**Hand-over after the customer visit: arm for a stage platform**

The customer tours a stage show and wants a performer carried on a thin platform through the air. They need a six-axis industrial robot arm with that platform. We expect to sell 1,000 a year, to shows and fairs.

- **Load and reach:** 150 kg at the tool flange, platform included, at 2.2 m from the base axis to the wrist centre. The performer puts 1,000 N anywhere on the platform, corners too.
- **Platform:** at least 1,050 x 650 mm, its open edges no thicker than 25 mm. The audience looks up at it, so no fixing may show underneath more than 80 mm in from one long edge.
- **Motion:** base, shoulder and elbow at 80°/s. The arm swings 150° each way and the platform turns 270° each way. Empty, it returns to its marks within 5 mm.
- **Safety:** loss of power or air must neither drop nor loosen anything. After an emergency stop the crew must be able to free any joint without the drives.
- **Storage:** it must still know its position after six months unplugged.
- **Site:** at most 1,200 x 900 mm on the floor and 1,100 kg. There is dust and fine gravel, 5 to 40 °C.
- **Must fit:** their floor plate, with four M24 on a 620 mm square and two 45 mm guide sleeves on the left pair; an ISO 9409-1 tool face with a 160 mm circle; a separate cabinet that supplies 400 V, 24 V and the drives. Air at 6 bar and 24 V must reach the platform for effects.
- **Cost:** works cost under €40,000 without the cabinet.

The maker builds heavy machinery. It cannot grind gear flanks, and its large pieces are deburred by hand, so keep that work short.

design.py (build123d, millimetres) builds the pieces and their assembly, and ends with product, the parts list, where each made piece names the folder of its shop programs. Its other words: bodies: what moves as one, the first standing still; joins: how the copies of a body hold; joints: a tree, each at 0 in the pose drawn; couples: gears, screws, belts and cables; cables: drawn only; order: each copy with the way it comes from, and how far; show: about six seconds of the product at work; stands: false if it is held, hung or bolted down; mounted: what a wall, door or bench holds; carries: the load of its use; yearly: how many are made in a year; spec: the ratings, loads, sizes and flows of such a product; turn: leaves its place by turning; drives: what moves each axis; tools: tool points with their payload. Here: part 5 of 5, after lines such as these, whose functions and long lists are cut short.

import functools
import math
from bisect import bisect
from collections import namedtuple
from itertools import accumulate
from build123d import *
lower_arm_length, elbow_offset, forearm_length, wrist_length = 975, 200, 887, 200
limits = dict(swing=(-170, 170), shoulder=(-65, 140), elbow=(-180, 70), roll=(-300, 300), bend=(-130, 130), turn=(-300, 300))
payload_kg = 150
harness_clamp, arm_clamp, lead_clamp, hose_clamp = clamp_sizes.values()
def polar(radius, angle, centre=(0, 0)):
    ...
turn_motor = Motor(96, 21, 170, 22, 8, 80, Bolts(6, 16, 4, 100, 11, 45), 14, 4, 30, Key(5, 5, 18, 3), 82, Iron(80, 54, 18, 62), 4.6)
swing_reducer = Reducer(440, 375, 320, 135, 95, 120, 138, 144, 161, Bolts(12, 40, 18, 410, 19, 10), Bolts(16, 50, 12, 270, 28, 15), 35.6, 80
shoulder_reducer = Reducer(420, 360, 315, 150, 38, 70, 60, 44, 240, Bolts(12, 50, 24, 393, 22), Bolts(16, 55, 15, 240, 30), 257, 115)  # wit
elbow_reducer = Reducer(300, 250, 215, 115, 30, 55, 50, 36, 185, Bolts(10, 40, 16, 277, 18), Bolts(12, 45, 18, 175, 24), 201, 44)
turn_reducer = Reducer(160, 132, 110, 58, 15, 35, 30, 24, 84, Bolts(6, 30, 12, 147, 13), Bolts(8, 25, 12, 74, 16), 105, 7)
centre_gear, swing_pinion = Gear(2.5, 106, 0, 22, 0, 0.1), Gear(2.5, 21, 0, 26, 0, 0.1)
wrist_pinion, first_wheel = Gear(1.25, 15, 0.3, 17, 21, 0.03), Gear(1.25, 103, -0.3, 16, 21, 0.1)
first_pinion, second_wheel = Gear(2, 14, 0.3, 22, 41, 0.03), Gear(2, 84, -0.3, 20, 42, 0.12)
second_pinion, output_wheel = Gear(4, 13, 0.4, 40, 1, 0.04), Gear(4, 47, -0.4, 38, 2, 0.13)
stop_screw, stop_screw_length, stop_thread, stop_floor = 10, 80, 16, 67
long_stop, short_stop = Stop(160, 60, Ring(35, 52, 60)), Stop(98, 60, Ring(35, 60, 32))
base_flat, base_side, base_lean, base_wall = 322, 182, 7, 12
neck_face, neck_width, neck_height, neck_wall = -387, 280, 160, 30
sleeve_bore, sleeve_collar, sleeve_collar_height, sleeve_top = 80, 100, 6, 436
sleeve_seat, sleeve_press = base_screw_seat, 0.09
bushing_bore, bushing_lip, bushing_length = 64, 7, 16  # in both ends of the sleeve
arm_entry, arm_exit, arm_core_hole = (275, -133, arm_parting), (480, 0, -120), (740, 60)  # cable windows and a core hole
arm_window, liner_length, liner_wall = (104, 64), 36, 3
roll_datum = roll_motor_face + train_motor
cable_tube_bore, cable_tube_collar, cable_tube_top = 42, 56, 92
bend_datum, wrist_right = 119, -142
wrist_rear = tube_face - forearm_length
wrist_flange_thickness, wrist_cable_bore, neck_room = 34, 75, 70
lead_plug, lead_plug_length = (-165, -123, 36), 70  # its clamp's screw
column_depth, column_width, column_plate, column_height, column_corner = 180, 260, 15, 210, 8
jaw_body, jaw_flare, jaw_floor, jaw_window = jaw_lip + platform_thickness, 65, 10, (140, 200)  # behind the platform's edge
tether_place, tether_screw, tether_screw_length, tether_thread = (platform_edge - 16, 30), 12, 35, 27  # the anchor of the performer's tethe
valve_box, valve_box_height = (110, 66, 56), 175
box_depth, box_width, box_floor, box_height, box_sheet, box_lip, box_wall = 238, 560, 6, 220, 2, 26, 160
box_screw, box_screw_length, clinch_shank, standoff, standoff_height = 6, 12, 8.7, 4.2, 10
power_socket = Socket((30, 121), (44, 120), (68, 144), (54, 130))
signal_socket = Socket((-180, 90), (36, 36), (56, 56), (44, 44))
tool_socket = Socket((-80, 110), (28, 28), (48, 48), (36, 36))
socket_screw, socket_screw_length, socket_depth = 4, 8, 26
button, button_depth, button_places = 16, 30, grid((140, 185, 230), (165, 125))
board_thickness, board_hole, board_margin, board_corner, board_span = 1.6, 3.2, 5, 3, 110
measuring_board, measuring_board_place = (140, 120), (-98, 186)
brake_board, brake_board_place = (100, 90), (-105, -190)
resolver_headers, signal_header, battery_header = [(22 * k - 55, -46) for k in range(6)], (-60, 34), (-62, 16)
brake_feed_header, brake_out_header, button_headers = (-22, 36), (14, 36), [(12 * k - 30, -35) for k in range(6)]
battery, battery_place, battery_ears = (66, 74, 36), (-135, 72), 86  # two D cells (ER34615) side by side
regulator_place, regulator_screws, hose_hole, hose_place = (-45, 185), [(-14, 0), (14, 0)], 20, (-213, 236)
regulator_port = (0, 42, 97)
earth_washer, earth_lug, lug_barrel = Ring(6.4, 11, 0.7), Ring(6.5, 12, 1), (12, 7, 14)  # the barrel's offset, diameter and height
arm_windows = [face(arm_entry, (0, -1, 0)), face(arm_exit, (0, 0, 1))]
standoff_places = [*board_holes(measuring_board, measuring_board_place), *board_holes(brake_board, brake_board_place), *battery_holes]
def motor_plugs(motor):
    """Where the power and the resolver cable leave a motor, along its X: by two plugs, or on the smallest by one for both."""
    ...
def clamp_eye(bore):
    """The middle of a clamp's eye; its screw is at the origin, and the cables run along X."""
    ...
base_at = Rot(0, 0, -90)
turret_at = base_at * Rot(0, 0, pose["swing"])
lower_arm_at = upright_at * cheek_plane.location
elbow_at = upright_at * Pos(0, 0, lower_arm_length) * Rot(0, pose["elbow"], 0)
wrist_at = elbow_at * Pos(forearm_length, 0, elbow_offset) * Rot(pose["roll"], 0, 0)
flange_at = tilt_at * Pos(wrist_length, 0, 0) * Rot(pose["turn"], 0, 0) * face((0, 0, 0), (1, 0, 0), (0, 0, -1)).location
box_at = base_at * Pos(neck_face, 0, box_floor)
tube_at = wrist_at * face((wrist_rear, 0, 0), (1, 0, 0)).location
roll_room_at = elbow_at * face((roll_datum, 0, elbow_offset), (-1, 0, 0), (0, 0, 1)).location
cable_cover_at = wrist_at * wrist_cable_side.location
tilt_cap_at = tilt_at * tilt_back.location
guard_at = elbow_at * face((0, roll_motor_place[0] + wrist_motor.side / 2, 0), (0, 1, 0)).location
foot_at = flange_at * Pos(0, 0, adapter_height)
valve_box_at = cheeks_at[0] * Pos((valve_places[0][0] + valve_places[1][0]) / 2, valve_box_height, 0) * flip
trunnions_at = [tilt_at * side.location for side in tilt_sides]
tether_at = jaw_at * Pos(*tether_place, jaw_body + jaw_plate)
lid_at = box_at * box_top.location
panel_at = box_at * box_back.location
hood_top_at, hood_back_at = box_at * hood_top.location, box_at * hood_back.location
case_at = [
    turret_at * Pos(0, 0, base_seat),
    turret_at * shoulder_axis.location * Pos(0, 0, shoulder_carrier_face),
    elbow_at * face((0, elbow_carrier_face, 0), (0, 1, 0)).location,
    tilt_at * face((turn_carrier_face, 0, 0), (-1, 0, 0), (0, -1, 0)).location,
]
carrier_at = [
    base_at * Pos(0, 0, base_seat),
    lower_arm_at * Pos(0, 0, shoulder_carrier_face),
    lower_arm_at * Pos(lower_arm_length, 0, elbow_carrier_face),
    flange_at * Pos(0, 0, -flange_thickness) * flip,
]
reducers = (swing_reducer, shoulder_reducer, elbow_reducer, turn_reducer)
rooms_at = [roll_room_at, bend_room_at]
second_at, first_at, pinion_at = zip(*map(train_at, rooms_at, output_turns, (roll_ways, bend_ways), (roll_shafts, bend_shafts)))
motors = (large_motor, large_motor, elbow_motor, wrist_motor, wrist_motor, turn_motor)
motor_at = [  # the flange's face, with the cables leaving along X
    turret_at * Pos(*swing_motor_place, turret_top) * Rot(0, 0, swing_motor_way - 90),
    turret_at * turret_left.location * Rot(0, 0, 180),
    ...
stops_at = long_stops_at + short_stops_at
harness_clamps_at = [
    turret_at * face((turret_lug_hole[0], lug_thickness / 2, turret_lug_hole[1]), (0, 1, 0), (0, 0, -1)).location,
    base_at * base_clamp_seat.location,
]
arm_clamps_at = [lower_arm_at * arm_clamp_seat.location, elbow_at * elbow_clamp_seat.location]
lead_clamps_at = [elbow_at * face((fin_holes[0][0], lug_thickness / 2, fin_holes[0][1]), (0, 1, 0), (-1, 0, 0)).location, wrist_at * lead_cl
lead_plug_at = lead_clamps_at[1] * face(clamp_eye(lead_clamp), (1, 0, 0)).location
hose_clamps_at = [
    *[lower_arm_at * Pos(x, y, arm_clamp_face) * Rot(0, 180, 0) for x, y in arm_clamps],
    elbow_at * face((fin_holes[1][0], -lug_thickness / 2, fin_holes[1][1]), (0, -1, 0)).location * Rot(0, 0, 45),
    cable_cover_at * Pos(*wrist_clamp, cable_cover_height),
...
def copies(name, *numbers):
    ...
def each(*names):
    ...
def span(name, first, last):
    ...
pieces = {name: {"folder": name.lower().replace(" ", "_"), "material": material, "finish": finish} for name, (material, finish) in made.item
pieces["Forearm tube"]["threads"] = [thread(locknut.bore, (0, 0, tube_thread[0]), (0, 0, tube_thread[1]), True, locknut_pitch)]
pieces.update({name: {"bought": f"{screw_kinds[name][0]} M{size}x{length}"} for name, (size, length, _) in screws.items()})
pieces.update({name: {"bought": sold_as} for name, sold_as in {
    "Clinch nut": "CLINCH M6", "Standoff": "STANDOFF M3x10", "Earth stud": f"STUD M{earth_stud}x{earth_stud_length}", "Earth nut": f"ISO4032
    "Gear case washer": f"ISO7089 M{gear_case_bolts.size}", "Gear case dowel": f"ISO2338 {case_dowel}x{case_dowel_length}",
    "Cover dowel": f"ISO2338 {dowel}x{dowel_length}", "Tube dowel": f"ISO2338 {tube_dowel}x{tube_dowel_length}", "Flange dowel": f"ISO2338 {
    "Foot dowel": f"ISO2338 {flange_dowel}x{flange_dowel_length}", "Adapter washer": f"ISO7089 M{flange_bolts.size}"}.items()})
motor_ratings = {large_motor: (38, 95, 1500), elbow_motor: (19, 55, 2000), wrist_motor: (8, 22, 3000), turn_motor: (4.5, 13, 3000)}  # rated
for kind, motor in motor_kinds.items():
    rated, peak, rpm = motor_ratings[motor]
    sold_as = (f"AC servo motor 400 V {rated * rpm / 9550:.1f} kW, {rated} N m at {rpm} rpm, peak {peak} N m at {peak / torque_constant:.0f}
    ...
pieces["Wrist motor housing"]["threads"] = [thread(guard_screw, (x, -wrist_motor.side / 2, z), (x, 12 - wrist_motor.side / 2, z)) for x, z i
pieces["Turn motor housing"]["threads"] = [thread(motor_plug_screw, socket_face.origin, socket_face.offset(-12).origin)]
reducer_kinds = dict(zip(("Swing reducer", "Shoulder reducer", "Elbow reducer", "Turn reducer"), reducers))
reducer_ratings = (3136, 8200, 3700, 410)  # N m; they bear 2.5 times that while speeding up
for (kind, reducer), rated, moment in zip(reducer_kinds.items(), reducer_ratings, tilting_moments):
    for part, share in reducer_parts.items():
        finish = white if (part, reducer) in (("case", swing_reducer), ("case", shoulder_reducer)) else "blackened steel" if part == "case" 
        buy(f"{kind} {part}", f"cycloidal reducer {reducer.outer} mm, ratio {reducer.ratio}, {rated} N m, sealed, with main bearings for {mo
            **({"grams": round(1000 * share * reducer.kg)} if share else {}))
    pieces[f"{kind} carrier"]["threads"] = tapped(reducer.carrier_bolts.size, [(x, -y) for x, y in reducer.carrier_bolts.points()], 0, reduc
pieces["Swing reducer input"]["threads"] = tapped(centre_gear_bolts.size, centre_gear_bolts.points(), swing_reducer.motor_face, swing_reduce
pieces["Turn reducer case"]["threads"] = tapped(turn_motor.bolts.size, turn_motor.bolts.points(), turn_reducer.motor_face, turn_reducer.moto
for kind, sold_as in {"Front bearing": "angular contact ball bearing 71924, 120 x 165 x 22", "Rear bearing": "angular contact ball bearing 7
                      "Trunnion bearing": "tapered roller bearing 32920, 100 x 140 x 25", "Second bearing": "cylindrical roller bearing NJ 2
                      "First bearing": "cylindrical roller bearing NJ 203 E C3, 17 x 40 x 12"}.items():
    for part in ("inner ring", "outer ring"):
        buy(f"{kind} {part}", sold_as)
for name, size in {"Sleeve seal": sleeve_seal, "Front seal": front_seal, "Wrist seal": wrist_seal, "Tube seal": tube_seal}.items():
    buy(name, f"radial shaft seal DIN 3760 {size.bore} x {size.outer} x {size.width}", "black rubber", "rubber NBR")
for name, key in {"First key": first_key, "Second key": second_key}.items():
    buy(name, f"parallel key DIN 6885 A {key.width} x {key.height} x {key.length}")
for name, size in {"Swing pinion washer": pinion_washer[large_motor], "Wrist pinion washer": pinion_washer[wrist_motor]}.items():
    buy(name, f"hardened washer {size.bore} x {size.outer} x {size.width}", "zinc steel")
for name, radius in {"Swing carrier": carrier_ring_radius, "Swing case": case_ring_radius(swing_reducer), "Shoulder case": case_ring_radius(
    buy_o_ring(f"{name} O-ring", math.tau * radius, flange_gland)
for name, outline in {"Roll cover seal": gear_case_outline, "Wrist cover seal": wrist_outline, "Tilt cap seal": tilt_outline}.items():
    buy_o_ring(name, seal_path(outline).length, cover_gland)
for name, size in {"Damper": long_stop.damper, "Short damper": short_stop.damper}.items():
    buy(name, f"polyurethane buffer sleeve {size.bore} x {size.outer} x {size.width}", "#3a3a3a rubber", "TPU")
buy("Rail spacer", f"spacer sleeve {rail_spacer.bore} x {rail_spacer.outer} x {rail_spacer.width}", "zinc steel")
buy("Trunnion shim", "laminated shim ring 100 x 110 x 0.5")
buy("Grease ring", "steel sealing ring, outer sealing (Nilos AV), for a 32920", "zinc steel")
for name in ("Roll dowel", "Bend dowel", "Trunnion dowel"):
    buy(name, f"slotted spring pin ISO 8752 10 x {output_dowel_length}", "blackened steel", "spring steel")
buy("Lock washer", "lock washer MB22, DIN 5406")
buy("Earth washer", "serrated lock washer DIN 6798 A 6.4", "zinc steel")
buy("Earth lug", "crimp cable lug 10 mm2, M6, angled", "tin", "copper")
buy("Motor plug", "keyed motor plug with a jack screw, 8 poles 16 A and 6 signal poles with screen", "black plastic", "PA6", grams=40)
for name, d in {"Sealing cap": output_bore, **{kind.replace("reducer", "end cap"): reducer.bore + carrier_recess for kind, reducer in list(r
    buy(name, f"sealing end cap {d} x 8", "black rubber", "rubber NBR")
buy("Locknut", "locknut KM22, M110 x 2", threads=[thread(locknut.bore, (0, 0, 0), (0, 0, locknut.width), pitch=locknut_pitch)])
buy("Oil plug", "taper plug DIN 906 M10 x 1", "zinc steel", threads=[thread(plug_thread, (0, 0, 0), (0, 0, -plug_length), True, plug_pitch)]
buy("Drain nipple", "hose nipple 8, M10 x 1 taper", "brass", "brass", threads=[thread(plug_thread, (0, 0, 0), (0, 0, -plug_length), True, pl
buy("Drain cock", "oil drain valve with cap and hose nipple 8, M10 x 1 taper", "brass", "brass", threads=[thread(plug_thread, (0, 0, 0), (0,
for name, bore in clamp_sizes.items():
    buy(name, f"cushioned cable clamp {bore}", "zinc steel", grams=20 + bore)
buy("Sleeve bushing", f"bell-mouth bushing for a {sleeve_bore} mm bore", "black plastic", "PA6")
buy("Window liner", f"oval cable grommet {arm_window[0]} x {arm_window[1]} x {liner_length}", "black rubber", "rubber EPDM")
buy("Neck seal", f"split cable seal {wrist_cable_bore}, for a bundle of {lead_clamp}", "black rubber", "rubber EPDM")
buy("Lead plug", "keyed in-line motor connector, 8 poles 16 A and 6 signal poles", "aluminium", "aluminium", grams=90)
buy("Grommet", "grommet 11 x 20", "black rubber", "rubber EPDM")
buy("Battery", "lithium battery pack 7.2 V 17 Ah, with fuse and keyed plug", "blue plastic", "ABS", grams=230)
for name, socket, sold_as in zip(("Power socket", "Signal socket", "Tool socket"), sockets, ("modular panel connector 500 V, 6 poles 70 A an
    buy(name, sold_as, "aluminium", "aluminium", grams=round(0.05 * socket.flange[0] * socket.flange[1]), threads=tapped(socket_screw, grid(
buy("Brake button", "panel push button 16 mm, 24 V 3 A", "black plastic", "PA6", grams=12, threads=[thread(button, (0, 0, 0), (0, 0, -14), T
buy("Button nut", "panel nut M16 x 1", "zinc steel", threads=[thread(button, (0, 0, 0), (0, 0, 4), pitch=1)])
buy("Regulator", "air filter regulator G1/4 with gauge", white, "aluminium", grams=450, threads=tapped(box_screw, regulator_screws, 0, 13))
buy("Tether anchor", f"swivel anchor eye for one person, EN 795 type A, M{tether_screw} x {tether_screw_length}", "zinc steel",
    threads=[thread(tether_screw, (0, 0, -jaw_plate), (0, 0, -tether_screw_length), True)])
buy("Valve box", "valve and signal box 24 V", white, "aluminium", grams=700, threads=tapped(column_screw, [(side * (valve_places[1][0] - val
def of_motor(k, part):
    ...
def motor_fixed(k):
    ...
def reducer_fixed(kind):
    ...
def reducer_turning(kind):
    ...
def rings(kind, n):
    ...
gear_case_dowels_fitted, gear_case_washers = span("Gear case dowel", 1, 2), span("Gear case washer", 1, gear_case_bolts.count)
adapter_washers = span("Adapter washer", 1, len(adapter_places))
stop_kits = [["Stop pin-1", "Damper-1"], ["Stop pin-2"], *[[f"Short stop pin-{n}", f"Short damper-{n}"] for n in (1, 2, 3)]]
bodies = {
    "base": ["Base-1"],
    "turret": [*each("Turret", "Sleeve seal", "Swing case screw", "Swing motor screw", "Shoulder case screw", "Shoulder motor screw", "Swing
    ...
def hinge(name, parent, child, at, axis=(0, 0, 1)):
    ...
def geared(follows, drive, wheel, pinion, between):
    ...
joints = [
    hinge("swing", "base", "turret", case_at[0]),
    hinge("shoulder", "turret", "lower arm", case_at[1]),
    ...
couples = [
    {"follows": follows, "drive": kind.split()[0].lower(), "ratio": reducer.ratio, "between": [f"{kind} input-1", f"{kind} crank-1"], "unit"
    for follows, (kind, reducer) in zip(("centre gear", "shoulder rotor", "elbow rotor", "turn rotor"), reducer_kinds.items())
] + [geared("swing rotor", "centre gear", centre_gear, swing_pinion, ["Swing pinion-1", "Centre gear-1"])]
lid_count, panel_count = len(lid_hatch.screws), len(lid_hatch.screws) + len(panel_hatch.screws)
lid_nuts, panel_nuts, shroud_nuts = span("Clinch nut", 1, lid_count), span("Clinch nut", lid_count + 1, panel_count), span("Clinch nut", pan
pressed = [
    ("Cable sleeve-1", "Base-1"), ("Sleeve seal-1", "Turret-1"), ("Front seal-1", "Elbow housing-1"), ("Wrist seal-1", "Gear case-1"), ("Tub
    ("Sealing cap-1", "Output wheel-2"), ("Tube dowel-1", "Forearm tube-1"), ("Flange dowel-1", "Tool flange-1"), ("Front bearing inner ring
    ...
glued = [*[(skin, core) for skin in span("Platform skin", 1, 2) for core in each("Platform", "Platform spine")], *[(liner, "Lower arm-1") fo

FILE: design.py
for n, (axis, link, housing, cover) in enumerate((("roll", "upper arm", "Gear case-1", "Roll cover-1"), ("bend", "wrist", "Wrist housing-1", "Gear cover-1")), 1):
    for kind, at in (("Second", second_at), ("First", first_at)):
        name = f"{axis} {kind.lower()} shaft"
        bodies[name] = [f"{kind} {part}-{n}" for part in ("shaft", "wheel", "key")] + span(f"{kind} bearing inner ring", 2 * n - 1, 2 * n)
        joints.append(hinge(name, link, name, at[n - 1]))
        pressed += [(copy, f"{kind} shaft-{n}") for copy in bodies[name][1:]] + list(zip(span(f"{kind} bearing outer ring", 2 * n - 1, 2 * n), (housing, cover)))
    bodies[f"{axis} rotor"] = [of_motor(n + 2, "rotor"), f"Wrist pinion-{n}", f"Wrist pinion washer-{n}", f"Wrist pinion screw-{n}"]
    joints.append(hinge(f"{axis} rotor", link, f"{axis} rotor", pinion_at[n - 1]))
    couples += [
        {**geared(f"{axis} second shaft", axis, output_wheel, second_pinion, [f"Second shaft-{n}", f"Output wheel-{n}"]), "ratio": (1 if axis == "roll" else -1) * output_wheel.teeth / second_pinion.teeth},
        geared(f"{axis} first shaft", f"{axis} second shaft", second_wheel, first_pinion, [f"First shaft-{n}", f"Second wheel-{n}"]),
        geared(f"{axis} rotor", f"{axis} first shaft", first_wheel, wrist_pinion, [f"Wrist pinion-{n}", f"First wheel-{n}"]),
    ]
    pressed += [(pin, housing) for pin in span("Cover dowel", 2 * n - 1, 2 * n)]
    pressed += [(f"Trunnion bearing inner ring-{n}", f"Trunnion-{n}"), (f"Trunnion bearing outer ring-{n}", "Wrist housing-1"), (f"Wrist seal-{n + 1}", "Wrist housing-1")]

efficiency, speeds = 0.85, (100, 90, 90, 150, 120, 190)
train_ratio = math.prod(wheel.teeth / pinion.teeth for wheel, pinion in ((first_wheel, wrist_pinion), (second_wheel, first_pinion), (output_wheel, second_pinion)))
ratios = (swing_reducer.ratio * centre_gear.teeth / swing_pinion.teeth, shoulder_reducer.ratio, elbow_reducer.ratio, train_ratio, train_ratio, turn_reducer.ratio)
gearing_bears = {"roll": (1000, 2000), "bend": (1000, 2000), **{axis: (rated, 2.5 * rated) for axis, rated in zip(("swing", "shoulder", "elbow", "turn"), reducer_ratings)}}


def drive(k, axis):
    """Rated and peak are what the motor gives at the joint, or what the gearing bears if that is less."""
    rated, peak = (int(min(efficiency * ratios[k] * torque, most)) for torque, most in zip(motor_ratings[motors[k]], gearing_bears[axis]))
    return {"joint": axis, "by": [of_motor(k, "stator"), of_motor(k, "rotor")], "rated": rated, "peak": peak, "speed": speeds[k], "brake": True}


drives = [drive(k, axis) for k, axis in enumerate(limits)]


# ---------------------------------------------------------------- order of assembly
def put(names, at=None, side=1, travel=120, axis=(0, 0, 1)):
    names = [names] if isinstance(names, str) else names
    return {"put": names, "from": [side * v for v in way(at, *axis)], "travel": travel} if at else {"put": names}


def drive_in(name, *numbers, past=0):
    return put(copies(name, *numbers), screws[name].places[numbers[0] - 1 if numbers else 0], travel=screws[name].length + 5 + past)


def group(name, steps, at, side=1, travel=200, axis=(0, 0, 1)):
    return [{"group": name, "steps": steps}, put("@" + name, at, side, travel, axis)]


def whole_reducer(kind):
    return [*reducer_fixed(kind), *reducer_turning(kind)]


def fit_input(n):
    axis, at = list(reducer_kinds)[n].split()[0], input_ends_at[n - 1]
    return [put(f"{axis} reducer input-1", at, travel=60), drive_in(f"{axis} input screw")]


def fit_cap(n):
    return put(list(reducer_kinds)[n].replace("reducer", "end cap-1"), carrier_at[n], -1, 15)


def fit_motor(k, screw, pinion=(), travel=100):
    steps = [put([*motor_fixed(k), of_motor(k, "rotor")]), put(of_motor(k, "O-ring"), motor_at[k], -1, 80), *pinion]
    return [*group(f"motor {k + 1}", steps, motor_at[k], travel=travel), drive_in(screw, past=motors[k].length * (k != 4))]


def fit_pinion(name, n, at):
    return [put(f"{name}-{n}", at, travel=60), put(f"{name} washer-{n}", at, travel=20), drive_in(f"{name} screw", n)]


def fit_stop(n):
    at, (pin, *sleeve) = stops_at[n - 1], stop_kits[n - 1]
    fitting = group(f"stop {n}", [put(pin), put(sleeve, at, -1, long_stop.length)], at, travel=long_stop.sunk + 5) if sleeve else [put(pin, at, travel=long_stop.sunk + 5)]
    return [*fitting, drive_in("Stop screw", n, past=long_stop.length - stop_floor)]


def fit_reducer(k, side_steps=()):
    kind = list(reducer_kinds)[k]
    steps = [put(whole_reducer(kind) + [f"{kind} input-1"] * (k == 0)), put(kind.replace("reducer", "case O-ring-1"), case_at[k], travel=reducers[k].motor_face), *side_steps]
    return [*group(f"reducer {k + 1}", steps, case_at[k], -1, reducers[k].motor_face - reducers[k].seat + 60), drive_in(kind.replace("reducer", "case screw"))]


def fit_cover(name, seal, at, travel=40, inside=()):
    return [*group(name.lower(), [put(f"{name}-1"), put(seal, at, -1, 10), *inside], at, travel=travel), drive_in(f"{name} screw")]


def fit_plugs(first):
    return put(span("Oil plug", first, first + 1), oil_plugs_at[first - 1], travel=30)


def race(kind, part, k, at, side=1, travel=30):
    """One ring of a roller bearing; inner rings go on warm."""
    return put(f"{kind} bearing {part} ring-{k}", at, side, travel)


def fit_shaft(kind, n, at, wheel_side):
    steps = [put(f"{kind} shaft-{n}"), put(f"{kind} key-{n}", at, travel=20, axis=(1, 0, 0)), put(f"{kind} wheel-{n}", at, wheel_side, 70),
             race(kind, "inner", 2 * n - 1, at, -1), race(kind, "inner", 2 * n, at)]
    return group(f"{kind.lower()} shaft {n}", steps, at, travel=90)


def fit_train(n, dowels, wheel_screw, closer, cover, cover_seal_name, seal=()):
    at, kinds = rooms_at[n - 1], ("First", "Second")
    return [
        *[race(kind, "outer", 2 * n - 1, at, travel=60) for kind in kinds], *fit_shaft("First", n, first_at[n - 1], -1),
        put(f"Output wheel-{n}", at, travel=70), put(span(dowels, 1, 4), at, travel=40), drive_in(wheel_screw), put(closer, at, travel=60), *fit_shaft("Second", n, second_at[n - 1], 1),
        put(span("Cover dowel", 2 * n - 1, 2 * n), at, travel=20),
        *fit_cover(cover, cover_seal_name, at, 70, [race(kind, "outer", 2 * n, at, -1, 60) for kind in kinds]), *seal, fit_plugs(7 + 2 * n),
    ]


def fit_trunnion(n, ring_name):
    at = trunnions_at[n - 1]
    steps = [put(f"Trunnion-{n}"), put(ring_name, at, -1, 55), put(f"Trunnion bearing inner ring-{n}", at, -1, 55)]
    return group(f"trunnion {n}", steps, at, travel=80)


def fit_earth(*numbers):
    """Washer, lug and nut of the studs of one sheet, or washer, lug and screw on the base."""
    at, studs = earths_at[numbers[0] - 1], len(earth_studs_at)
    layers = [put(copies(f"Earth {part}", *numbers), at, travel=20) for part in ("washer", "lug")]
    if numbers[0] > studs:
        return [*layers, drive_in("Earth screw")]
    return [put(copies("Earth stud", *numbers), at, -1, 20), *layers, put(copies("Earth nut", *numbers), at, travel=20)]


def fit_clamp(name, n, screw):
    return [put(f"{name}-{n}", screws["Clamp screw"].places[screw - 1], travel=40), drive_in("Clamp screw", screw)]


turret_steps = [
    put("Turret-1"), put("Sleeve seal-1", turret_at, -1, 100),
    *fit_reducer(0, [put("Centre gear-1", turret_at, travel=30), drive_in("Centre gear screw"), put("Swing carrier O-ring-1", turret_at, -1, 10)]), *fit_stop(1),
]
base_steps = [
    put("Base-1"), *fit_stop(2), put("Drain nipple-1", nipple_at, travel=20), put("Drain cock-1", cock_at, travel=40), *fit_clamp("Harness clamp", 2, 2),
    *group("turret", turret_steps, base_at, travel=120), drive_in("Swing carrier screw"), put("Cable sleeve-1", base_at, -1, 280),
    *[put(f"Sleeve bushing-{n}", at, travel=30) for n, at in enumerate(bushings_at, 1)],
]
tilt_steps = [
    put("Tilt housing-1"),
    *group("drive 6", [put(whole_reducer("Turn reducer")), fit_cap(3), *fit_motor(5, "Turn motor screw", fit_input(3))], case_at[3], -1, 230),
    drive_in("Turn case screw"), *fit_cover("Tilt cap", "Tilt cap seal-1", tilt_cap_at),
]

wrist_steps = [
    put("Wrist housing-1"), put("Neck seal-1", tube_at, -1, 40),
    *[put(f"{name}-{k}", at, travel=70) for n, at in enumerate(trunnion_seats_at, 1) for name, k in (("Wrist seal", n + 1), ("Trunnion bearing outer ring", n))],
    *group("tilt housing", tilt_steps, wrist_at, travel=260, axis=(1, 0, 0)), *fit_trunnion(1, "Trunnion shim-1"), *fit_trunnion(2, "Grease ring-1"), drive_in("Trunnion screw"),
    put(span("Trunnion dowel", 1, 4), trunnions_at[0], travel=70), put("Motor plug-1", motor_plug_at, travel=100), drive_in("Motor plug screw", past=70),
    *fit_motor(4, "Bend motor screw", fit_pinion("Wrist pinion", 2, pinion_ends_at[2]), 300),
    *fit_train(2, "Bend dowel", "Bend wheel screw", "Sealing cap-1", "Gear cover", "Wrist cover seal-1"),
    *group("lead plug", [put("Wrist clamp-2"), put("Lead plug-1", lead_plug_at, travel=lead_plug_length)], lead_clamps_at[1], travel=40), drive_in("Clamp screw", 10),
    *group("forearm tube", [put("Forearm tube-1"), put("Tube dowel-1", tube_at, travel=25)], tube_at, -1, 30), drive_in("Tube screw"),
]
elbow_steps = [put("Elbow housing-1"), *fit_reducer(2, [fit_cap(2)]), *fit_stop(5)]
gear_case_steps = [put("Gear case-1"), put("Wrist seal-1", roll_room_at, travel=60), put(gear_case_dowels_fitted, roll_room_at, -1, 30), fit_plugs(7)]
hood_steps = [put("Housing hood-1"), put(lid_nuts, box_at, -1, 15), put(panel_nuts, panel_at, -1, 15)]
housing_steps = [
    put("Connector housing-1"), put(span("Standoff", 1, len(standoff_places)), box_at, -1, 15), *group("hood", hood_steps, box_at, travel=box_height), put("Grommet-1", lid_at, travel=15),
    *fit_earth(1, 2, 3),
]
plate_steps = [
    put("Connector plate-1"), put(shroud_nuts, panel_at, -1, 15), *fit_earth(4), put(each("Power socket", "Signal socket", "Tool socket"), panel_at, -1, 50), drive_in("Socket screw"),
    put(span("Brake button", 1, 6), panel_at, travel=40), put(span("Button nut", 1, 6), panel_at, -1, 35), put("Button guard-1", panel_at, travel=20), drive_in("Button guard screw"),
]
lid_steps = [put("Housing lid-1"), *fit_earth(5), put("Regulator-1", lid_at, travel=20), drive_in("Regulator screw")]
platform_steps = [put("Platform skin-1"), put(each("Platform", "Platform spine"), flange_at, travel=30), put("Platform skin-2", flange_at, travel=30)]
column_steps = [
    put("Column foot-1"), put(span("Column cheek", 1, 2), foot_at, travel=30), drive_in("Cheek screw"), *fit_clamp("Hose clamp", 5, 11), put("Column web-1", foot_at, travel=column_height + 10),
    drive_in("Web screw", 1, 2, 3), drive_in("Web screw", 4, 5, 6), put("Valve box-1", valve_box_at, travel=30), drive_in("Valve box screw"),
]
order = [
    {"group": "base and turret", "steps": base_steps}, put("@base and turret"),
    *fit_motor(0, "Swing motor screw", fit_pinion("Swing pinion", 1, pinion_ends_at[0])), fit_plugs(1), *fit_clamp("Harness clamp", 1, 1),
    *fit_reducer(1, [fit_cap(1)]), *fit_motor(1, "Shoulder motor screw", fit_input(1)), fit_plugs(3), put("Oil plug-13", oil_plugs_at[12], travel=30), *fit_stop(3), *fit_stop(4),
    put("Lower arm-1", case_at[1], -1, 120), drive_in("Shoulder carrier screw"), *fit_clamp("Hose clamp", 1, 3), *fit_clamp("Hose clamp", 2, 4), *fit_clamp("Arm clamp", 1, 7),
    *[put(f"Window liner-{n}", lower_arm_at * window.location, travel=liner_length + 5) for n, window in enumerate(arm_windows, 1)],
    *group("elbow", elbow_steps, case_at[2], travel=60), drive_in("Elbow carrier screw"), *fit_motor(2, "Elbow motor screw", fit_input(2)), fit_plugs(5), *fit_clamp("Arm clamp", 2, 8),
    put(rings("Front", 1), barrel_at, travel=60), put("Front seal-1", barrel_at, travel=30),
    *group("wrist", wrist_steps, barrel_at, travel=560), put(rings("Rear", 1), barrel_at, -1, 100), put("Lock washer-1", barrel_at, -1, 80), put("Locknut-1", barrel_at, -1, 80),
    *group("gear case", gear_case_steps, roll_room_at, travel=90), put(gear_case_washers, roll_room_at, travel=60), drive_in("Gear case screw"),
    *fit_motor(3, "Roll motor screw", fit_pinion("Wrist pinion", 1, pinion_ends_at[1]), 70),
    *fit_train(1, "Roll dowel", "Roll wheel screw", "Cable tube-1", "Roll cover", "Roll cover seal-1", [put("Tube seal-1", roll_room_at, travel=30)]),
    put(span("Rail spacer", 1, 2), rail_at, travel=50), put("Cable rail-1", rail_at, travel=50), drive_in("Rail screw"),
    *fit_cover("Cable cover", "Wrist cover seal-2", cable_cover_at), *fit_clamp("Hose clamp", 4, 6),
    put("Motor guard-1", guard_at, travel=100), drive_in("Guard screw"), *fit_clamp("Wrist clamp", 1, 9), *fit_clamp("Hose clamp", 3, 5),
    *group("connector housing", housing_steps, panel_at, travel=60), drive_in("Housing screw"), *fit_earth(6, 7),
    put(each("Measuring board", "Brake board", "Battery"), box_at, travel=230), drive_in("Board screw"),
    put("Plate gasket-1", panel_at, travel=20), *group("connector plate", plate_steps, panel_at, travel=50), drive_in("Plate screw", *range(lid_count + 1, panel_count + 1)),
    put("Lid gasket-1", lid_at, travel=20), *group("lid", lid_steps, lid_at, travel=30), drive_in("Plate screw", *range(1, lid_count + 1)),
    put("Tool flange-1", flange_at, travel=30), drive_in("Turn carrier screw"), put("Flange dowel-1", flange_at, travel=30),
    *group("adapter", [put("Adapter-1"), put("Foot dowel-1", flange_at, travel=30)], flange_at, travel=30), *group("column", column_steps, flange_at, travel=30),
    put(adapter_washers, flange_at, travel=column_height + 10), drive_in("Adapter screw", past=column_height),
    put("Lower jaw-1", flange_at, travel=30), drive_in("Lower jaw screw", past=jaw_body), *group("platform", platform_steps, flange_at, travel=40),
    put("Upper jaw-1", flange_at, travel=30), drive_in("Jaw heel screw"), drive_in("Upper jaw screw"),
    put("Tether anchor-1", tether_at, travel=tether_screw_length + 5),
]


# ---------------------------------------------------------------- cables
up, down, ahead, back, left = (0, 0, 1), (0, 0, -1), (1, 0, 0), (-1, 0, 0), (0, 1, 0)


def via(body, at, *stations):
    """Points of a cable's way on one body, each with its heading."""
    return [(body, Vector(spot(at, *point)), Vector(way(at, *heading))) for point, heading in stations]


def beside(route, across, lanes):
    """The way that lies (u, v) off the middle of a bundle at each of its stations, without twist."""
    side, lane = Vector(across), []
    for (body, point, heading), (_, _, last), (u, v) in zip(route, [route[0], *route], lanes):
        side -= (last + heading) * (side.dot(heading) / (1 + last.dot(heading)))
        lane.append((body, point + side * u + heading.cross(side) * v, heading))
    return lane


def in_harness(lead, *stretches):
    """A lead's way along stretches (stations, lanes by lead) of the harness."""
    return beside([station for stations, _ in stretches for station in stations], way(base_at, *left), [lanes[lead] for stations, lanes in stretches for _ in stations])


def cable(d, finish, *routes):
    return {"d": d, "finish": finish, "through": [[body, [round(v, 2) for v in point], [round(v, 4) for v in heading]] for route in routes for body, point, heading in route]}


def coil(centre, radius, start, heights):
    """Stations a quarter turn apart, anticlockwise about Z."""
    return [((*polar(radius, start + 90 * k, centre), z), (*polar(1, start + 90 * k + 90), 0)) for k, z in enumerate(heights)]


def header(board, place, heading=up):
    return via("base", box_at, ((board[0] + place[0], board[1] + place[1], standoff_height + board_thickness), heading))


def terminal(socket, x=0, y=0):
    return via("base", panel_at, ((socket.place[0] + x, socket.place[1] + y, -box_sheet - socket_depth), down))


def earth(n, heading=up):
    return via("base", earth_lugs_at[n - 1], ((lug_barrel[0], 0, lug_barrel[2]), heading))


def eye(body, at, bore, side=1):
    return via(body, at, (clamp_eye(bore), (side, 0, 0)))


def to_plug(k, plug):
    """The last stretch into a motor's power or resolver plug."""
    body = ("turret", "turret", "upper arm", "upper arm", "wrist", "tilt")[k]
    x, y, z = motor_plugs(motors[k])[plug]
    gap = math.copysign(lead_clamp / 4, y) if motors[k] is turn_motor else y
    lane = beside([*via(body, motor_at[k], ((x, 0, z), back)), *branches[k][::-1]], way(motor_at[k], *left), [(gap, 0)] * (len(branches[k]) + 1))
    return [*lane[:0:-1], *via(body, motor_at[k], ((x, y, z), back))]


# How the leads lie in each bundle: P power and R resolver, by motor
wrist_lanes = dict(P5=(5.3, 0), P6=(-5.3, 0), R5=(0, 6.8), R6=(0, -6.8))
arm_lanes = dict(P5=(6.7, 7.7), P6=(-7.8, 6.6), R5=(-0.9, 11.7), R6=(2.4, 0.3), P4=(7.6, -6.9), R4=(11.7, 0.7), P3=(-4, -7.7), R3=(-11.7, -1.2))
base_lanes = dict(P5=(8.8, -2.6), P6=(-8, -5.3), R5=(-1, 1.9), R6=(0.5, -5.1), P4=(11.1, -12.4), R4=(17.2, -5.5), P3=(-0.2, -15.1), R3=(-16, -8.6),
                  P1=(-8.7, 10.5), R1=(-0.1, 18.1), P2=(8.7, 10.5), R2=(17.8, 1.9), air=(-16.6, 0), tool=(-10.7, -14))
to_turret = [([  # it twists between the clamps in base and turret
    *via("base", base_at, ((neck_face, 0, 88), ahead)), *eye("base", harness_clamps_at[1], harness_clamp),
    *via("base", base_at, ((-90, 0, 72), ahead), ((0, 0, sleeve_seat - sleeve_collar_height - bushing_lip), up)),
    *via("turret", turret_at, ((0, 0, sleeve_top), up)), *eye("turret", harness_clamps_at[0], harness_clamp, -1),
], base_lanes)]
to_elbow = [*to_turret, ([
    *via("turret", turret_at, ((-8, -5, 765), (-0.2, -0.7, 0.7)), ((-50, -160, 800), (0, -1, -0.1)), ((60, -290, 815), (1, -0.1, 0.25))),  # the slack of axis 2
    *eye("lower arm", arm_clamps_at[0], arm_clamp, -1),
    *via("lower arm", lower_arm_at, (arm_entry, (0.6, 0.78, 0.15)), ((410, -10, -190), (0.95, 0.2, 0.25)), (arm_exit, (0.5, 0, 0.87))),
    *via("upper arm", elbow_at, *coil((-175, 135), 80, -90, (-212, -198, -182, -166, -152))),  # the slack of axis 3
    *eye("upper arm", arm_clamps_at[1], arm_clamp),
], arm_lanes)]
to_barrel = [*to_elbow, (via("upper arm", elbow_at, ((55, 85, -170), (0.88, 0.45, 0.1)), ((135, 122, -40), up), ((105, 122, 140), (-0.2, 0, 1))), arm_lanes)]
to_wrist = [*to_barrel, ([
    *via("upper arm", elbow_at, ((65, 85, 310), (-0.5, -0.5, 0.7))), *eye("upper arm", lead_clamps_at[0], lead_clamp),
    *via("upper arm", elbow_at, ((-290, 38, 452), back), ((-460, 15, 310), down), ((roll_datum - cable_tube_top, 0, elbow_offset), ahead)),
    *via("wrist", wrist_at, ((wrist_rear, 0, 0), ahead), ((wrist_rear + wrist_flange_thickness, 0, 0), ahead)),
], wrist_lanes)]
to_lead_plug = [*to_wrist, ([
    *via("wrist", wrist_at, ((-420, -104, 25), (0.8, -0.55, 0.2)), ((-300, -134, 50), (1, 0, 0.1))), *via("wrist", lead_plug_at, ((0, 0, -lead_plug_length / 2), up)),
], wrist_lanes)]
spiral_side = wrist_right - 13
branches = [
    via("turret", turret_at, ((-20, 45, 730), (-0.15, 0.1, 1)), ((-65, 160, 885), (-0.2, 1, 0)), ((-95, 275, 740), down)),
    via("turret", turret_at, ((5, 125, 690), left), ((5, 230, 610), (0, 0.75, -0.65)), ((70, 315, 625), (0.75, 0.1, 0.65))),
    via("upper arm", elbow_at, ((15, 70, -205), (0.45, 0.55, -0.7)), ((15, 150, -225), (-0.15, 0.8, 0.55))),
    via("upper arm", elbow_at, ((60, 135, 310), (-0.3, 0.1, 1)), ((-45, 165, 440), back)),
    [],
    [  # motor 6's leads wind round the trunnion as a spiral: the slack of axis 5
        *via("wrist", lead_plug_at, ((0, 0, lead_plug_length / 2), up)),
        *via("wrist", wrist_at, ((0, spiral_side, 84), ahead), ((80, spiral_side, 0), down), ((0, spiral_side, -74), back), ((-90, spiral_side, 10), up), ((-42, spiral_side - 4, 59), ahead),
             ((2, spiral_side + 3, 26), (0.3, 0.4, -1)), ((3, spiral_side + 34, 0), (-0.2, 1, -0.2))),
    ],
]
trunks = [to_turret, to_turret, to_elbow, to_barrel, to_wrist, to_lead_plug]
power_cables = [(16, (-9, -44)), (16, (9, -44)), (13, (0, -24)), (10, (-11, -4)), (10, (0, -4)), (10, (11, -4))]  # diameter, and place on the socket
roll_loop = [  # the slack of axis 4: it arches over the forearm and bellies out to the right, long enough to wind round the wrist's covers
    ((200, -95, 620), (0.8, -0.6, 0)),
    ((345, -360, 510), (-0.1, -0.9, -0.4)), ((185, -565, 415), (-0.5, -0.2, -0.85)), ((205, -460, 270), (0.5, 0.75, -0.45)), ((430, -250, 190), (0.85, 0.55, -0.1)),
]
dress = [  # air and signals for the tool, along the outside
    *via("turret", turret_at, ((10, -40, 690), (0, -1, 0)), ((0, -170, 630), (0, -0.8, -0.6)), ((70, -300, 540), (0.9, -0.3, -0.1))),
    *eye("lower arm", hose_clamps_at[0], hose_clamp, -1), *eye("lower arm", hose_clamps_at[1], hose_clamp, -1),
    *via("upper arm", elbow_at, ((150, -295, 110), (-0.1, 0.1, 1)), ((-25, -110, 295), (-0.2, 1, 0.1))), *eye("upper arm", hose_clamps_at[2], hose_clamp),
    *via("upper arm", elbow_at, *roll_loop), *eye("wrist", hose_clamps_at[3], hose_clamp, -1), *via("wrist", wrist_at, ((10, -200, 40), (0.2, -0.1, 1))),
    *via("flange", flange_at, ((45, -175, -50), (0.8, 0.3, 0.5)), *coil((0, 0), 140, 0, (-8, 0, 8))),  # a loose turn for axis 6
    *via("flange", flange_at, ((-150, -215, 10), (-0.2, -1, 0)), ((-175, -270, 65), (-0.2, 0, 1)), ((-185, -215, 120), left)), *eye("flange", foot_clamp_at, hose_clamp),
    *via("flange", flange_at, ((120, 0, 105), left), ((62, 130, 55), (-0.55, 0.8, -0.2)), ((0, 205, 100), (-0.4, 0, 1)), ((-15, 165, 185), (-0.1, -0.2, 1))),  # round the adapter
    *via("flange", valve_box_at, ((0, valve_box[1] / 2, valve_box[2] / 2), (0, -1, 0))),
]
to_tool = [*to_turret, (dress, dict(air=(0, 4), tool=(0, -5)))]
battery_lead = [*via("base", box_at, ((*battery_place, standoff_height + battery[2]), up), ((-165, 125, 75), (-0.2, 1, 0))), *header(measuring_board_place, battery_header, down)]
black, orange, grey, green = "black rubber", "#d9622b rubber", "#b9bdc1 rubber", "#9acd32 rubber"

# Supply, from the cabinet, which holds the six drives and the two contactors that the stop buttons open (not drawn):
#   400 V, 3 phases: drive 1 to 6 -> power socket -> power cable 1 to 6, each with a brake pair; peak 60 A in 4 x 6 mm2 on the 70 A poles to motors 1 and 2, 35 A in 4 x 4 mm2 to motor 3,
#     and 14 A in 4 x 1.5 mm2 to motors 4 to 6; motor 6 has a short cable of its own, from the lead plug to the motor plug
#   the motors' thermistors: a thin pair in each power cable, all six in series on two poles of the power socket; the cabinet stops the drives when a winding is too hot
#   24 V 6 A to release the brakes: power socket -> brake board -> brake pairs; cut by the stop circuit, so that all brakes close, quickly through a 36 V suppressor each;
#     each pair has its own fuse of 1 to 1.6 A, behind two diodes in series
#   24 V for the six guarded buttons, through two fuses of 2.5 A on the brake board: each frees one axis with the drives off, to get a trapped person out
#   24 V 0.3 A and the RS-485 link: signal socket -> measuring board -> resolver cable 1 to 6 (three twisted pairs for excitation, sine and cosine, in a screen that ends on the board);
#     it sends all six angles 8000 times a second, and with the cabinet off it pulses the resolvers from the 7.2 V battery and keeps counting turns
#   24 V 2 A and signals for stage effects: tool socket -> valve box; air at 6 bar: regulator -> valve box
#   earth, 10 mm2: power socket -> base -> connector housing -> connector plate and lid; and a core in each power cable, whose screen is earthed at both ends
cables = [
    *[cable(d, orange if k in (0, 2) else black, terminal(power_socket, *place), in_harness(f"P{k + 1}", *trunks[k]), to_plug(k, 0) * (k < 5)) for k, (d, place) in enumerate(power_cables)],
    *[cable(7, grey if k < 4 else black, header(measuring_board_place, resolver_headers[k]), via("base", box_at, ((-135 + 13 * k, 85, 66 + 8 * k), (0.3, -1, 0))),
            in_harness(f"R{k + 1}", *trunks[k]), to_plug(k, 1) * (k < 5)) for k in range(6)],
    *[cable(d, black, to_plug(5, plug)) for plug, d in enumerate((9, 7))],
    cable(10, grey, via("base", lid_at * Pos(*regulator_place), (regulator_port, left), ((-85, 105, 97), back)), via("base", hood_top_at, ((*hose_place, 0), down)),
          via("base", box_at, ((-150, 110, 150), (0.3, -1, -0.1))), in_harness("air", *to_tool)),
    cable(8, grey, terminal(tool_socket), in_harness("tool", *to_tool)),
    cable(12, black, via("base", nipple_at, ((0, 0, 24), up)), via("base", base_at, ((0, -160, 88), (0, -1, -0.05))), via("base", cock_at, ((0, 0, -base_wall - 18), up))),  # the drain hose
    cable(6, black, terminal(signal_socket), header(measuring_board_place, signal_header, down)),
    *[cable(2, colour, beside(battery_lead[::-1], way(box_at, *left), [(u, 0)] * len(battery_lead))[::-1]) for colour, u in (("red rubber", -1.25), (black, 1.25))],
    *[cable(7, black, terminal(power_socket, x, 48), via("base", box_at, ((brake_board_place[0] + place[0], -100, 130), (0, -1, -0.4))), header(brake_board_place, place, down))
      for x, place in ((12, brake_feed_header), (0, brake_out_header))],
    *[cable(3, black, via("base", panel_at, ((*place, -button_depth), down)), header(brake_board_place, plug, down)) for place, plug in zip(button_places, button_headers)],
    cable(6, green, terminal(power_socket, -14, 48), earth(6, down)),
    cable(6, green, earth(7), earth(1, down)),
    cable(6, green, earth(2), via("base", box_at, ((-110, -82, 60), back)), earth(4, down)),
    cable(6, green, earth(3), via("base", box_at, ((-65, -185, 100), (-0.2, -1, 0.5)), ((-120, -225, 135), back), ((-155, -160, 150), (0.4, 1, 0))), earth(5, down)),
]

product = {
    "name": "Six-axis industrial robot with stage platform",
    "yearly": 1000,
    "pieces": pieces,
    "bodies": bodies,
    "joins": [*[[a, b, "press"] for a, b in pressed], *[[a, b, "glue"] for a, b in glued], ["Housing hood-1", "Connector housing-1", "weld"],
              ["Grommet-1", "Housing hood-1", "snap"], ["Lead plug-1", "Wrist clamp-2", "clamp"]],
    "joints": joints,
    "couples": couples,
    "drives": drives,
    "tools": [{"on": "Tool flange-1", "at": spot(flange_at, 0, 0, 0), "payload_kg": payload_kg}],  # on stage, tool and platform take up to 48 kg of it and the performer the rest
    "cables": cables,
    "order": order,
    "stands": False,
    "mounted": ["Base-1"],  # by four M24 bolts and two guide sleeves in the site's floor plate, which are not drawn
    "carries": [{"on": ["Platform skin-2"], "newtons": 1000}],
    "show": [
        {"move": {"shoulder": -45, "elbow": 35, "bend": 10}, "seconds": 1.2},
        {"move": {"swing": 80, "turn": -160}, "seconds": 1.3},
        {"move": {"swing": -50, "turn": 150, "roll": 15}, "seconds": 1.8},
        {"move": {"shoulder": 10, "elbow": -5, "bend": -15, "roll": -12}, "seconds": 1.2},
        {"move": {"swing": 0, "shoulder": 0, "elbow": 0, "roll": 0, "bend": 0, "turn": 0}, "seconds": 1.7},
    ],
    "spec": {"grams": 948000, "volts": 400, "watts": 3000, "mates": [["Tool flange-1", "PCD 160"]]},
}
